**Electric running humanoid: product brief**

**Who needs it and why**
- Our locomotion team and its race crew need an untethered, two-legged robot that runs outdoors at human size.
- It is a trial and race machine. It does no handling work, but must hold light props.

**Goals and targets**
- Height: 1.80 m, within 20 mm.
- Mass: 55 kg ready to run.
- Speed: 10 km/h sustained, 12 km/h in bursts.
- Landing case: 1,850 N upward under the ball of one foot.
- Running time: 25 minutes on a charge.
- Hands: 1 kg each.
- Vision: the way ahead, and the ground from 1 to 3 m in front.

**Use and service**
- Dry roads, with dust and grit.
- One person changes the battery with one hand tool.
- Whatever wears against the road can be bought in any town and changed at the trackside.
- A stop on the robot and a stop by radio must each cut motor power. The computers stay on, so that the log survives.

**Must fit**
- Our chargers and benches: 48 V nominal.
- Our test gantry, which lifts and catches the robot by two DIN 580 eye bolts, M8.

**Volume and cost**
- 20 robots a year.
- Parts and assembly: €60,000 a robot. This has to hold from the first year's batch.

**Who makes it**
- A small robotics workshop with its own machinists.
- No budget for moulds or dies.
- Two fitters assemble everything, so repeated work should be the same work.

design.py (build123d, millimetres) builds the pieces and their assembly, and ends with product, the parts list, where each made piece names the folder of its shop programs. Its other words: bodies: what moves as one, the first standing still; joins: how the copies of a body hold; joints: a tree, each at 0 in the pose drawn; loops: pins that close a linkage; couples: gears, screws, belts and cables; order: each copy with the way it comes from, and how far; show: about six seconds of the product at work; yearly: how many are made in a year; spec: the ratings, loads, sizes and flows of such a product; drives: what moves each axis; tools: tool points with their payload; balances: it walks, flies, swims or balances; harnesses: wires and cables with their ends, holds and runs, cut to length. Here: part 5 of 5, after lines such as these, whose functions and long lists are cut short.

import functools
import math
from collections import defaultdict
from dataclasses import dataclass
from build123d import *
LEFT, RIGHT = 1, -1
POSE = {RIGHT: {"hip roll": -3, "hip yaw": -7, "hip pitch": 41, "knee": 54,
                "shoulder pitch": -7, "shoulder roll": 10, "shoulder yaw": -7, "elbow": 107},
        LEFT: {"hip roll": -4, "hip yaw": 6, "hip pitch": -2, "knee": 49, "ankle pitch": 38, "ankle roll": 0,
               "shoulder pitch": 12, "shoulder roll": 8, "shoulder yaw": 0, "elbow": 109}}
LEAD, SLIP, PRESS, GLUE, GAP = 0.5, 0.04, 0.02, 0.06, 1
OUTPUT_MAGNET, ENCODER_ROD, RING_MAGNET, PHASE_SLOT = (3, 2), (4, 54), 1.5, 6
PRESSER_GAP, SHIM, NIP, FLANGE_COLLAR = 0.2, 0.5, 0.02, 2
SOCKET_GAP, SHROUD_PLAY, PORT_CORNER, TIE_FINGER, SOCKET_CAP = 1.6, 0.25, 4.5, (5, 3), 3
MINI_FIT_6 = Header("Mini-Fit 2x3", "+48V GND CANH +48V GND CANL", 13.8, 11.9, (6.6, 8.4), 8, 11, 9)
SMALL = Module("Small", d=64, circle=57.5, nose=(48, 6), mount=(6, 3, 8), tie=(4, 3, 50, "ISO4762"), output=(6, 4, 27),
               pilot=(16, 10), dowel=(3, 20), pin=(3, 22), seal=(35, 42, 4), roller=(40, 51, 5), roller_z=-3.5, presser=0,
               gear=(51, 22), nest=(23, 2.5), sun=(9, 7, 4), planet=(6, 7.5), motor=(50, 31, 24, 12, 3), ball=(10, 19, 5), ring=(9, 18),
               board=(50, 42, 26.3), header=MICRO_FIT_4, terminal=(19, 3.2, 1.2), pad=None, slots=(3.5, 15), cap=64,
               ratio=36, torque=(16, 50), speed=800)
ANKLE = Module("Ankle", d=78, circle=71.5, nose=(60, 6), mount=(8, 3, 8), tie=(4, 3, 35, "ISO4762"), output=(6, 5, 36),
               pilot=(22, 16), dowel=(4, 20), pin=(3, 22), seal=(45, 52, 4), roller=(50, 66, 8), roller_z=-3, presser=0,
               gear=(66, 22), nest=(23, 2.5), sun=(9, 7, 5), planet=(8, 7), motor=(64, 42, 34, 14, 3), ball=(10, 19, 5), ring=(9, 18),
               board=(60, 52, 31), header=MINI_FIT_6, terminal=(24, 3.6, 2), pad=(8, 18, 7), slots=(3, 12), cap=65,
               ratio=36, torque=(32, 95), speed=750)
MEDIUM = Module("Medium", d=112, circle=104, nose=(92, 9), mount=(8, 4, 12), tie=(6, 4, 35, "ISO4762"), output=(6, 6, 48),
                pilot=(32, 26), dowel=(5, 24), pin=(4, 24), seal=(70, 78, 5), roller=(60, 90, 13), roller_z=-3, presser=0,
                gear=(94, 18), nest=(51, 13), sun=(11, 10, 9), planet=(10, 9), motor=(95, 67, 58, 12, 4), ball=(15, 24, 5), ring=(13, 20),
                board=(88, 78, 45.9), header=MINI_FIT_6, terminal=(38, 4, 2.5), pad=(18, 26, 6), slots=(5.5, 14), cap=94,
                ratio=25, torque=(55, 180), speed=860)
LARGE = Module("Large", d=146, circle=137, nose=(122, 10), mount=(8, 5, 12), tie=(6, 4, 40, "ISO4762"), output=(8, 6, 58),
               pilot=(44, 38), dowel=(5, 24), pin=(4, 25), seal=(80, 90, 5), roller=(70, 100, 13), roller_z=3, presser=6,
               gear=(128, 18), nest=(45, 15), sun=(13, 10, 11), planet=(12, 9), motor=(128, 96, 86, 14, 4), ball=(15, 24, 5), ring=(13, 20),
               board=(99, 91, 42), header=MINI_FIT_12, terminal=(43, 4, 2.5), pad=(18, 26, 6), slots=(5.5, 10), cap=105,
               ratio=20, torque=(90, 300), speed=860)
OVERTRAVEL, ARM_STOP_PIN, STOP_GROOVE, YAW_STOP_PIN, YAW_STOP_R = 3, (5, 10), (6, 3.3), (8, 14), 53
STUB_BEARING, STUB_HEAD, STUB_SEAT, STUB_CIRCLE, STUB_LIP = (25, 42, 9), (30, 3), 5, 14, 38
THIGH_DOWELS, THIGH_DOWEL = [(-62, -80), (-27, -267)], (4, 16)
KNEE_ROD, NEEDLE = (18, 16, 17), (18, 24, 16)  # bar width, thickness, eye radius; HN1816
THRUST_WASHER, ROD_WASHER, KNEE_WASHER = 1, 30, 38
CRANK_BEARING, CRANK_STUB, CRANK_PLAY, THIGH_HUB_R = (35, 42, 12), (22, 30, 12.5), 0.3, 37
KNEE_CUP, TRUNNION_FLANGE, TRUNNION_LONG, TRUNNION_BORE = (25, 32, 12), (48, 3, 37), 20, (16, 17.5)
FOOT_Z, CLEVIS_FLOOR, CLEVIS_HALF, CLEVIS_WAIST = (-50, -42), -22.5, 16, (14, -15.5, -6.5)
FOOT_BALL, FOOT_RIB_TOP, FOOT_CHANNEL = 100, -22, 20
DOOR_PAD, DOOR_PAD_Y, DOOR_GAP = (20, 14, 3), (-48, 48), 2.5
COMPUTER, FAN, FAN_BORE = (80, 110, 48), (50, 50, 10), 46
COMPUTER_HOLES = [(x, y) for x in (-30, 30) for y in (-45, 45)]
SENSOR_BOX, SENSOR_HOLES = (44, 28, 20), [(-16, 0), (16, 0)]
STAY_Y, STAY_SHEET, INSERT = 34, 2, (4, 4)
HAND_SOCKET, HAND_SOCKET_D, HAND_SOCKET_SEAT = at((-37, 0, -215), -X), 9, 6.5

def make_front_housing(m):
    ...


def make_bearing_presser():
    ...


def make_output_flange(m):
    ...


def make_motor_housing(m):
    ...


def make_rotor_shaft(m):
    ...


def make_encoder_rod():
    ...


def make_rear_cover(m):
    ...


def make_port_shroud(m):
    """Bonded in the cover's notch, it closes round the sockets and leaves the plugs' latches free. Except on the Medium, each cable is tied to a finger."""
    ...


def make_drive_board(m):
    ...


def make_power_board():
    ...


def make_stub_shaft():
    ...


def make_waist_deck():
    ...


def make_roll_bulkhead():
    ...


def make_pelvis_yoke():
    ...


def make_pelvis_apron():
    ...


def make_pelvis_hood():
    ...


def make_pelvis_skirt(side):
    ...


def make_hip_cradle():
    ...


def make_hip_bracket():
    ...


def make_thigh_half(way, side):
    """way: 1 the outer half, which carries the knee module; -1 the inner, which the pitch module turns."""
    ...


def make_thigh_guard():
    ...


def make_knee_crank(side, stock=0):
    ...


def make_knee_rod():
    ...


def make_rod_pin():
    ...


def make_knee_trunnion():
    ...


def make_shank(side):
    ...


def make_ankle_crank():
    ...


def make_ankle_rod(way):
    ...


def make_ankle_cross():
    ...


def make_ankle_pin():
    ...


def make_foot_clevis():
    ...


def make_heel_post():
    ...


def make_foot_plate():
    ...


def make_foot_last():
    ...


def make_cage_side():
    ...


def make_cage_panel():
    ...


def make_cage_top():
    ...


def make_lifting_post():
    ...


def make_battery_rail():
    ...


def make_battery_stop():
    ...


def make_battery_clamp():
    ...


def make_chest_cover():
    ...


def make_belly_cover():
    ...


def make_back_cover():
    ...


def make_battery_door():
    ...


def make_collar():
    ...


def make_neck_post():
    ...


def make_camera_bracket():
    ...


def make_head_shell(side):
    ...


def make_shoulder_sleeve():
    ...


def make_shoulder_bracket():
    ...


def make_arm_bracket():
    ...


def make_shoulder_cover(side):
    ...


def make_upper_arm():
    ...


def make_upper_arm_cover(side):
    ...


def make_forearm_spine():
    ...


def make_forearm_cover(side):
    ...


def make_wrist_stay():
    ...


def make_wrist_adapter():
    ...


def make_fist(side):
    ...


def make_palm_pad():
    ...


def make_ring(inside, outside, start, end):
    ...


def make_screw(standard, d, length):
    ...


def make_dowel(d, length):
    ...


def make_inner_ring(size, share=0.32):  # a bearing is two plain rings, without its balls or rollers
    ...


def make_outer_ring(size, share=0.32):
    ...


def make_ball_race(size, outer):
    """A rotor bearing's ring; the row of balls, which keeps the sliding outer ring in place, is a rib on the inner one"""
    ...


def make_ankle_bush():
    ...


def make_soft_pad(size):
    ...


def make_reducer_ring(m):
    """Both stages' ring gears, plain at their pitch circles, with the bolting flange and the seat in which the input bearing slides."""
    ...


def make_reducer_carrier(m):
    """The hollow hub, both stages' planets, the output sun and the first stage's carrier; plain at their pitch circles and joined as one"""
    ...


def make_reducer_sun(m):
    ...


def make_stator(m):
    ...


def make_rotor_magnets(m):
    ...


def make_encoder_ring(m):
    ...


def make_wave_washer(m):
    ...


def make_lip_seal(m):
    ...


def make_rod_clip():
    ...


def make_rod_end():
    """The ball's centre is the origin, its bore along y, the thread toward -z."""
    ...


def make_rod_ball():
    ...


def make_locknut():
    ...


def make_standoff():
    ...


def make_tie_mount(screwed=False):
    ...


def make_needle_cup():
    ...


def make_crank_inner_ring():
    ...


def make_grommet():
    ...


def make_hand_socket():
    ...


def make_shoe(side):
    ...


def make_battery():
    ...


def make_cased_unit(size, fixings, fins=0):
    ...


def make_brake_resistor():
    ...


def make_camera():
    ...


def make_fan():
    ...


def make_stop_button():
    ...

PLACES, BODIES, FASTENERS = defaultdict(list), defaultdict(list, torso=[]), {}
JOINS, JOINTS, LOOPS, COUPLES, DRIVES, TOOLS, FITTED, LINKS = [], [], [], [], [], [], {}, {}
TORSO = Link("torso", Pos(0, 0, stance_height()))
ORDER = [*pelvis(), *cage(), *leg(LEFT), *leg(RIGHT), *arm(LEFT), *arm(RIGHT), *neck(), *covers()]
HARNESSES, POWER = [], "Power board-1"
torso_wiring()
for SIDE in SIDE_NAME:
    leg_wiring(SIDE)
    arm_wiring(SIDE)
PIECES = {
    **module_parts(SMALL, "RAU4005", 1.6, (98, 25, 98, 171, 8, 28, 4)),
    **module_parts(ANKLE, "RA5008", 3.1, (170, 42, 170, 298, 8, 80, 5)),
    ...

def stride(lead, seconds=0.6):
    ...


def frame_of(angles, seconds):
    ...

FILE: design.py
LANDING = {**POSE[RIGHT], "ankle pitch": 15, "ankle roll": 3}
WAVE = {"shoulder pitch": 70, "shoulder roll": 70, "shoulder yaw": 40, "elbow": 60}
SHOW = [stride(LEFT), frame_of({LEFT: LANDING, RIGHT: POSE[LEFT]}, 0.6), stride(RIGHT), frame_of({RIGHT: LANDING, LEFT: POSE[LEFT]}, 0.6)] * 2 + [
    frame_of({LEFT: WAVE, RIGHT: WAVE}, 0.8), frame_of({RIGHT: LANDING, LEFT: POSE[LEFT]}, 0.8)]


def copies(name, piece):
    return [place * piece for place in PLACES[name]]


if __name__ == "__main__":
    assembly = Compound(children=[
        *copies("Small front housing", make_front_housing(SMALL)),  # Small front housing
        *copies("Small output flange", make_output_flange(SMALL)),  # Small output flange
        *copies("Small motor housing", make_motor_housing(SMALL)),  # Small motor housing
        *copies("Small rear cover", make_rear_cover(SMALL)),  # Small rear cover
        *copies("Small rotor shaft", make_rotor_shaft(SMALL)),  # Small rotor shaft
        *copies("Small stator", make_stator(SMALL)),  # Small stator
        *copies("Small rotor magnets", make_rotor_magnets(SMALL)),  # Small rotor magnets
        *copies("Small reducer ring", make_reducer_ring(SMALL)),  # Small reducer ring
        *copies("Small reducer carrier", make_reducer_carrier(SMALL)),  # Small reducer carrier
        *copies("Small reducer sun", make_reducer_sun(SMALL)),  # Small reducer sun
        *copies("Small roller bearing outer ring", make_outer_ring(SMALL.roller, 0.5)),  # Small roller bearing outer ring
        *copies("Small roller bearing inner ring", make_inner_ring(SMALL.roller, 0.5)),  # Small roller bearing inner ring
        *copies("Small bearing shim", make_ring(*SMALL.shim, 0, SHIM)),  # Small bearing shim
        *copies("Small lip seal", make_lip_seal(SMALL)),  # Small lip seal
        *copies("Small ring pin", make_dowel(*SMALL.pin)),  # Small ring pin
        *copies("Small port shroud", make_port_shroud(SMALL)),  # Small port shroud
        *copies("Small drive board", make_drive_board(SMALL)),  # Small drive board
        *copies("Ankle front housing", make_front_housing(ANKLE)),  # Ankle front housing
        *copies("Ankle output flange", make_output_flange(ANKLE)),  # Ankle output flange
        *copies("Ankle motor housing", make_motor_housing(ANKLE)),  # Ankle motor housing
        *copies("Ankle rear cover", make_rear_cover(ANKLE)),  # Ankle rear cover
        *copies("Ankle rotor shaft", make_rotor_shaft(ANKLE)),  # Ankle rotor shaft
        *copies("Ankle stator", make_stator(ANKLE)),  # Ankle stator
        *copies("Ankle rotor magnets", make_rotor_magnets(ANKLE)),  # Ankle rotor magnets
        *copies("Ankle reducer ring", make_reducer_ring(ANKLE)),  # Ankle reducer ring
        *copies("Ankle reducer carrier", make_reducer_carrier(ANKLE)),  # Ankle reducer carrier
        *copies("Ankle reducer sun", make_reducer_sun(ANKLE)),  # Ankle reducer sun
        *copies("Ankle roller bearing outer ring", make_outer_ring(ANKLE.roller, 0.5)),  # Ankle roller bearing outer ring
        *copies("Ankle roller bearing inner ring", make_inner_ring(ANKLE.roller, 0.5)),  # Ankle roller bearing inner ring
        *copies("Ankle bearing shim", make_ring(*ANKLE.shim, 0, SHIM)),  # Ankle bearing shim
        *copies("Ankle lip seal", make_lip_seal(ANKLE)),  # Ankle lip seal
        *copies("Ankle ring pin", make_dowel(*ANKLE.pin)),  # Ankle ring pin
        *copies("Ankle port shroud", make_port_shroud(ANKLE)),  # Ankle port shroud
        *copies("Ankle drive board", make_drive_board(ANKLE)),  # Ankle drive board
        *copies("Medium front housing", make_front_housing(MEDIUM)),  # Medium front housing
        *copies("Medium output flange", make_output_flange(MEDIUM)),  # Medium output flange
        *copies("Medium motor housing", make_motor_housing(MEDIUM)),  # Medium motor housing
        *copies("Medium rear cover", make_rear_cover(MEDIUM)),  # Medium rear cover
        *copies("Medium rotor shaft", make_rotor_shaft(MEDIUM)),  # Medium rotor shaft
        *copies("Medium stator", make_stator(MEDIUM)),  # Medium stator
        *copies("Medium rotor magnets", make_rotor_magnets(MEDIUM)),  # Medium rotor magnets
        *copies("Medium reducer ring", make_reducer_ring(MEDIUM)),  # Medium reducer ring
        *copies("Medium reducer carrier", make_reducer_carrier(MEDIUM)),  # Medium reducer carrier
        *copies("Medium reducer sun", make_reducer_sun(MEDIUM)),  # Medium reducer sun
        *copies("Medium roller bearing outer ring", make_outer_ring(MEDIUM.roller, 0.5)),  # Medium roller bearing outer ring
        *copies("Medium roller bearing inner ring", make_inner_ring(MEDIUM.roller, 0.5)),  # Medium roller bearing inner ring
        *copies("Medium bearing shim", make_ring(*MEDIUM.shim, 0, SHIM)),  # Medium bearing shim
        *copies("Medium lip seal", make_lip_seal(MEDIUM)),  # Medium lip seal
        *copies("Medium ring pin", make_dowel(*MEDIUM.pin)),  # Medium ring pin
        *copies("Medium port shroud", make_port_shroud(MEDIUM)),  # Medium port shroud
        *copies("Medium drive board", make_drive_board(MEDIUM)),  # Medium drive board
        *copies("Large front housing", make_front_housing(LARGE)),  # Large front housing
        *copies("Large output flange", make_output_flange(LARGE)),  # Large output flange
        *copies("Large motor housing", make_motor_housing(LARGE)),  # Large motor housing
        *copies("Large rear cover", make_rear_cover(LARGE)),  # Large rear cover
        *copies("Large rotor shaft", make_rotor_shaft(LARGE)),  # Large rotor shaft
        *copies("Large stator", make_stator(LARGE)),  # Large stator
        *copies("Large rotor magnets", make_rotor_magnets(LARGE)),  # Large rotor magnets
        *copies("Large reducer ring", make_reducer_ring(LARGE)),  # Large reducer ring
        *copies("Large reducer carrier", make_reducer_carrier(LARGE)),  # Large reducer carrier
        *copies("Large reducer sun", make_reducer_sun(LARGE)),  # Large reducer sun
        *copies("Large roller bearing outer ring", make_outer_ring(LARGE.roller, 0.5)),  # Large roller bearing outer ring
        *copies("Large roller bearing inner ring", make_inner_ring(LARGE.roller, 0.5)),  # Large roller bearing inner ring
        *copies("Large bearing shim", make_ring(*LARGE.shim, 0, SHIM)),  # Large bearing shim
        *copies("Large lip seal", make_lip_seal(LARGE)),  # Large lip seal
        *copies("Large ring pin", make_dowel(*LARGE.pin)),  # Large ring pin
        *copies("Large port shroud", make_port_shroud(LARGE)),  # Large port shroud
        *copies("Large drive board", make_drive_board(LARGE)),  # Large drive board
        *copies("Bearing presser", make_bearing_presser()),  # Bearing presser
        *copies("Encoder rod", make_encoder_rod()),  # Encoder rod
        *copies("Power board", make_power_board()),  # Power board
        *copies("Waist deck", make_waist_deck()),  # Waist deck
        *copies("Roll bulkhead", make_roll_bulkhead()),  # Roll bulkhead
        *copies("Pelvis yoke", make_pelvis_yoke()),  # Pelvis yoke
        *copies("Hip cradle", make_hip_cradle()),  # Hip cradle
        *copies("Hip bracket", make_hip_bracket()),  # Hip bracket
        *copies("Foot clevis", make_foot_clevis()),  # Foot clevis
        *copies("Heel post", make_heel_post()),  # Heel post
        *copies("Foot plate", make_foot_plate()),  # Foot plate
        *copies("Shoulder sleeve", make_shoulder_sleeve()),  # Shoulder sleeve
        *copies("Shoulder bracket", make_shoulder_bracket()),  # Shoulder bracket
        *copies("Arm bracket", make_arm_bracket()),  # Arm bracket
        *copies("Shoulder cover left", make_shoulder_cover(LEFT)),  # Shoulder cover left
        *copies("Shoulder cover right", make_shoulder_cover(RIGHT)),  # Shoulder cover right
        *copies("Upper arm", make_upper_arm()),  # Upper arm
        *copies("Forearm spine", make_forearm_spine()),  # Forearm spine
        *copies("Inner thigh left", make_thigh_half(-1, LEFT)),  # Inner thigh left
        *copies("Inner thigh right", make_thigh_half(-1, RIGHT)),  # Inner thigh right
        *copies("Outer thigh left", make_thigh_half(1, LEFT)),  # Outer thigh left
        *copies("Outer thigh right", make_thigh_half(1, RIGHT)),  # Outer thigh right
        *copies("Knee crank left", make_knee_crank(LEFT)),  # Knee crank left
        *copies("Knee crank right", make_knee_crank(RIGHT)),  # Knee crank right
        *copies("Shank left", make_shank(LEFT)),  # Shank left
        *copies("Shank right", make_shank(RIGHT)),  # Shank right
        *copies("Knee rod", make_knee_rod()),  # Knee rod

        *copies("Ankle crank", make_ankle_crank()),  # Ankle crank
        *copies("Long ankle rod", make_ankle_rod(1)),  # Long ankle rod
        *copies("Short ankle rod", make_ankle_rod(-1)),  # Short ankle rod
        *copies("Wrist adapter", make_wrist_adapter()),  # Wrist adapter
        *copies("Cage side", make_cage_side()),  # Cage side
        *copies("Cage panel", make_cage_panel()),  # Cage panel
        *copies("Cage top", make_cage_top()),  # Cage top
        *copies("Lifting post", make_lifting_post()),  # Lifting post
        *copies("Neck post", make_neck_post()),  # Neck post
        *copies("Camera bracket", make_camera_bracket()),  # Camera bracket
        *copies("Stub shaft", make_stub_shaft()),  # Stub shaft
        *copies("Ankle cross", make_ankle_cross()),  # Ankle cross
        *copies("Ankle pin", make_ankle_pin()),  # Ankle pin
        *copies("Knee rod pin", make_rod_pin()),  # Knee rod pin
        *copies("Knee trunnion", make_knee_trunnion()),  # Knee trunnion
        *copies("Battery rail", make_battery_rail()),  # Battery rail
        *copies("Battery stop", make_battery_stop()),  # Battery stop
        *copies("Battery clamp", make_battery_clamp()),  # Battery clamp
        *copies("Wrist stay", make_wrist_stay()),  # Wrist stay
        *copies("Palm pad", make_palm_pad()),  # Palm pad
        *copies("Chest cover", make_chest_cover()),  # Chest cover
        *copies("Collar", make_collar()),  # Collar
        *copies("Thigh guard", make_thigh_guard()),  # Thigh guard
        *copies("Belly cover", make_belly_cover()),  # Belly cover
        *copies("Back cover", make_back_cover()),  # Back cover
        *copies("Battery door", make_battery_door()),  # Battery door
        *copies("Pelvis apron", make_pelvis_apron()),  # Pelvis apron
        *copies("Pelvis hood", make_pelvis_hood()),  # Pelvis hood
        *copies("Pelvis skirt left", make_pelvis_skirt(LEFT)),  # Pelvis skirt left
        *copies("Pelvis skirt right", make_pelvis_skirt(RIGHT)),  # Pelvis skirt right
        *copies("Foot last", make_foot_last()),  # Foot last
        *copies("Head shell left", make_head_shell(LEFT)),  # Head shell left
        *copies("Head shell right", make_head_shell(RIGHT)),  # Head shell right
        *copies("Upper arm cover left", make_upper_arm_cover(LEFT)),  # Upper arm cover left
        *copies("Upper arm cover right", make_upper_arm_cover(RIGHT)),  # Upper arm cover right
        *copies("Forearm cover left", make_forearm_cover(LEFT)),  # Forearm cover left
        *copies("Forearm cover right", make_forearm_cover(RIGHT)),  # Forearm cover right
        *copies("Fist left", make_fist(LEFT)),  # Fist left
        *copies("Fist right", make_fist(RIGHT)),  # Fist right
        *copies("Small rotor bearing outer ring", make_ball_race(SMALL.ball, outer=True)),  # Small rotor bearing outer ring
        *copies("Small rotor bearing inner ring", make_ball_race(SMALL.ball, outer=False)),  # Small rotor bearing inner ring
        *copies("Leg rotor bearing outer ring", make_ball_race(LARGE.ball, outer=True)),  # Leg rotor bearing outer ring
        *copies("Leg rotor bearing inner ring", make_ball_race(LARGE.ball, outer=False)),  # Leg rotor bearing inner ring
        *copies("Ankle bush", make_ankle_bush()),  # Ankle bush
        *copies("Stub bearing outer ring", make_outer_ring(STUB_BEARING)),  # Stub bearing outer ring
        *copies("Stub bearing inner ring", make_inner_ring(STUB_BEARING)),  # Stub bearing inner ring
        *copies("Small flange dowel", make_dowel(*SMALL.dowel)),  # Small flange dowel
        *copies("Ankle flange dowel", make_dowel(*ANKLE.dowel)),  # Ankle flange dowel
        *copies("Leg flange dowel", make_dowel(*LARGE.dowel)),  # Leg flange dowel
        *copies("Thigh dowel", make_dowel(*THIGH_DOWEL)),  # Thigh dowel
        *copies("Arm stop pin", make_dowel(*ARM_STOP_PIN)),  # Arm stop pin
        *copies("Yaw stop pin", make_dowel(*YAW_STOP_PIN)),  # Yaw stop pin
        *copies("Output encoder magnet", make_ring(0, OUTPUT_MAGNET[0], 0, OUTPUT_MAGNET[1])),  # Output encoder magnet
        *copies("Small encoder ring", make_encoder_ring(SMALL)),  # Small encoder ring
        *copies("Leg encoder ring", make_encoder_ring(LARGE)),  # Leg encoder ring
        *copies("Small wave washer", make_wave_washer(SMALL)),  # Small wave washer
        *copies("Leg wave washer", make_wave_washer(LARGE)),  # Leg wave washer
        *copies("Needle bearing", make_ring(NEEDLE[0] + SLIP, NEEDLE[1], 0, NEEDLE[2])),  # Needle bearing
        *copies("Crank needle bearing", make_ring(CRANK_BEARING[0] + SLIP, CRANK_BEARING[1], 0, CRANK_BEARING[2])),  # Crank needle bearing
        *copies("Crank inner ring", make_crank_inner_ring()),  # Crank inner ring
        *copies("Knee needle cup", make_needle_cup()),  # Knee needle cup
        *copies("Rod washer", make_ring(NEEDLE[0] + 0.1, ROD_WASHER, 0, THRUST_WASHER)),  # Rod washer
        *copies("Knee washer", make_ring(KNEE_CUP[0] + 0.1, KNEE_WASHER, 0, THRUST_WASHER)),  # Knee washer
        *copies("Knee pin clip", make_rod_clip()),  # Knee pin clip
        *copies("Rod end", make_rod_end()),  # Rod end
        *copies("Rod end ball", make_rod_ball()),  # Rod end ball
        *copies("Rod locknut", make_locknut()),  # Rod locknut
        *copies("Tie mount", make_tie_mount()),  # Tie mount
        *copies("Tie saddle", make_tie_mount(screwed=True)),  # Tie saddle
        *copies("Grommet", make_grommet()),  # Grommet
        *copies("Hand socket", make_hand_socket()),  # Hand socket
        *copies("Hand socket nut", make_ring(HAND_SOCKET_D, 14, -2.5, 0)),  # Hand socket nut
        *copies("Thermal pad", make_soft_pad(LARGE.pad)),  # Thermal pad
        *copies("Ankle thermal pad", make_soft_pad(ANKLE.pad)),  # Ankle thermal pad
        *copies("Socket cap", make_soft_pad((MINI_FIT_6.wide + 2 * SHROUD_PLAY, MINI_FIT_6.high, SOCKET_CAP))),  # Socket cap
        *copies("Door pad", make_soft_pad(DOOR_PAD)),  # Door pad
        *copies("Thread insert", make_ring(3, INSERT[0], -INSERT[1], 0)),  # Thread insert
        *copies("Board standoff", make_standoff()),  # Board standoff
        *copies("Shoe left", make_shoe(LEFT)),  # Shoe left
        *copies("Shoe right", make_shoe(RIGHT)),  # Shoe right
        *copies("Battery", make_battery()),  # Battery
        *copies("Brake resistor", make_brake_resistor()),  # Brake resistor
        *copies("Motion computer", make_cased_unit(COMPUTER, COMPUTER_HOLES, 7)),  # Motion computer
        *copies("Perception computer", make_cased_unit(COMPUTER, COMPUTER_HOLES, 7)),  # Perception computer
        *copies("Inertial unit", make_cased_unit(SENSOR_BOX, SENSOR_HOLES)),  # Inertial unit
        *copies("Stop receiver", make_cased_unit(SENSOR_BOX, SENSOR_HOLES)),  # Stop receiver
        *copies("Depth camera", make_camera()),  # Depth camera
        *copies("Fan", make_fan()),  # Fan
        *copies("Stop button", make_stop_button()),  # Stop button
        *copies("Stop button nut", make_ring(16, 21, -4, 0)),  # Stop button nut
        *copies("Cap screw M2.5x6", make_screw("ISO4762", 2.5, 6)),  # Cap screw M2.5x6
        *copies("Cap screw M3x6", make_screw("ISO4762", 3, 6)),  # Cap screw M3x6
        *copies("Cap screw M3x8", make_screw("ISO4762", 3, 8)),  # Cap screw M3x8
        *copies("Cap screw M3x12", make_screw("ISO4762", 3, 12)),  # Cap screw M3x12
        *copies("Cap screw M3x14", make_screw("ISO4762", 3, 14)),  # Cap screw M3x14
        *copies("Cap screw M3x35", make_screw("ISO4762", 3, 35)),  # Cap screw M3x35
        *copies("Cap screw M3x50", make_screw("ISO4762", 3, 50)),  # Cap screw M3x50
        *copies("Cap screw M4x8", make_screw("ISO4762", 4, 8)),  # Cap screw M4x8
        *copies("Cap screw M4x10", make_screw("ISO4762", 4, 10)),  # Cap screw M4x10
        *copies("Cap screw M4x12", make_screw("ISO4762", 4, 12)),  # Cap screw M4x12
        *copies("Cap screw M4x14", make_screw("ISO4762", 4, 14)),  # Cap screw M4x14
        *copies("Cap screw M4x16", make_screw("ISO4762", 4, 16)),  # Cap screw M4x16
        *copies("Cap screw M4x20", make_screw("ISO4762", 4, 20)),  # Cap screw M4x20
        *copies("Cap screw M4x25", make_screw("ISO4762", 4, 25)),  # Cap screw M4x25
        *copies("Cap screw M4x35", make_screw("ISO4762", 4, 35)),  # Cap screw M4x35
        *copies("Cap screw M4x40", make_screw("ISO4762", 4, 40)),  # Cap screw M4x40
        *copies("Cap screw M5x12", make_screw("ISO4762", 5, 12)),  # Cap screw M5x12
        *copies("Cap screw M5x14", make_screw("ISO4762", 5, 14)),  # Cap screw M5x14
        *copies("Cap screw M5x16", make_screw("ISO4762", 5, 16)),  # Cap screw M5x16
        *copies("Cap screw M5x20", make_screw("ISO4762", 5, 20)),  # Cap screw M5x20
        *copies("Cap screw M5x35", make_screw("ISO4762", 5, 35)),  # Cap screw M5x35
        *copies("Cap screw M6x20", make_screw("ISO4762", 6, 20)),  # Cap screw M6x20
        *copies("Cap screw M6x25", make_screw("ISO4762", 6, 25)),  # Cap screw M6x25
        *copies("Cap screw M6x30", make_screw("ISO4762", 6, 30)),  # Cap screw M6x30
        *copies("Cap screw M6x35", make_screw("ISO4762", 6, 35)),  # Cap screw M6x35
        *copies("Cap screw M8x20", make_screw("ISO4762", 8, 20)),  # Cap screw M8x20
        *copies("Button screw M3x6", make_screw("ISO7380", 3, 6)),  # Button screw M3x6
        *copies("Button screw M3x8", make_screw("ISO7380", 3, 8)),  # Button screw M3x8
        *copies("Button screw M4x12", make_screw("ISO7380", 4, 12)),  # Button screw M4x12
        *copies("Button screw M5x20", make_screw("ISO7380", 5, 20)),  # Button screw M5x20
    ])

product = {
    "name": "Tiangong Ultra running humanoid robot",
    "yearly": 20,
    "pieces": PIECES,
    "bodies": dict(BODIES),
    "joins": JOINS,
    "joints": JOINTS,
    "loops": LOOPS,
    "couples": COUPLES,
    "drives": DRIVES,
    "tools": TOOLS,
    "balances": True,
    "harnesses": HARNESSES,
    "order": ORDER,
    "show": SHOW,
    "spec": {"grams": 55000, "volts": 48,
             # A running stride puts three times the weight as built on the ball of the foot.
             "loads": [{"on": "Foot plate-2", "newtons": 1850, "way": [0, 0, 1], "at": LINKS["right foot"].point(FOOT_BALL, 0, FOOT_Z[0])}]},
}
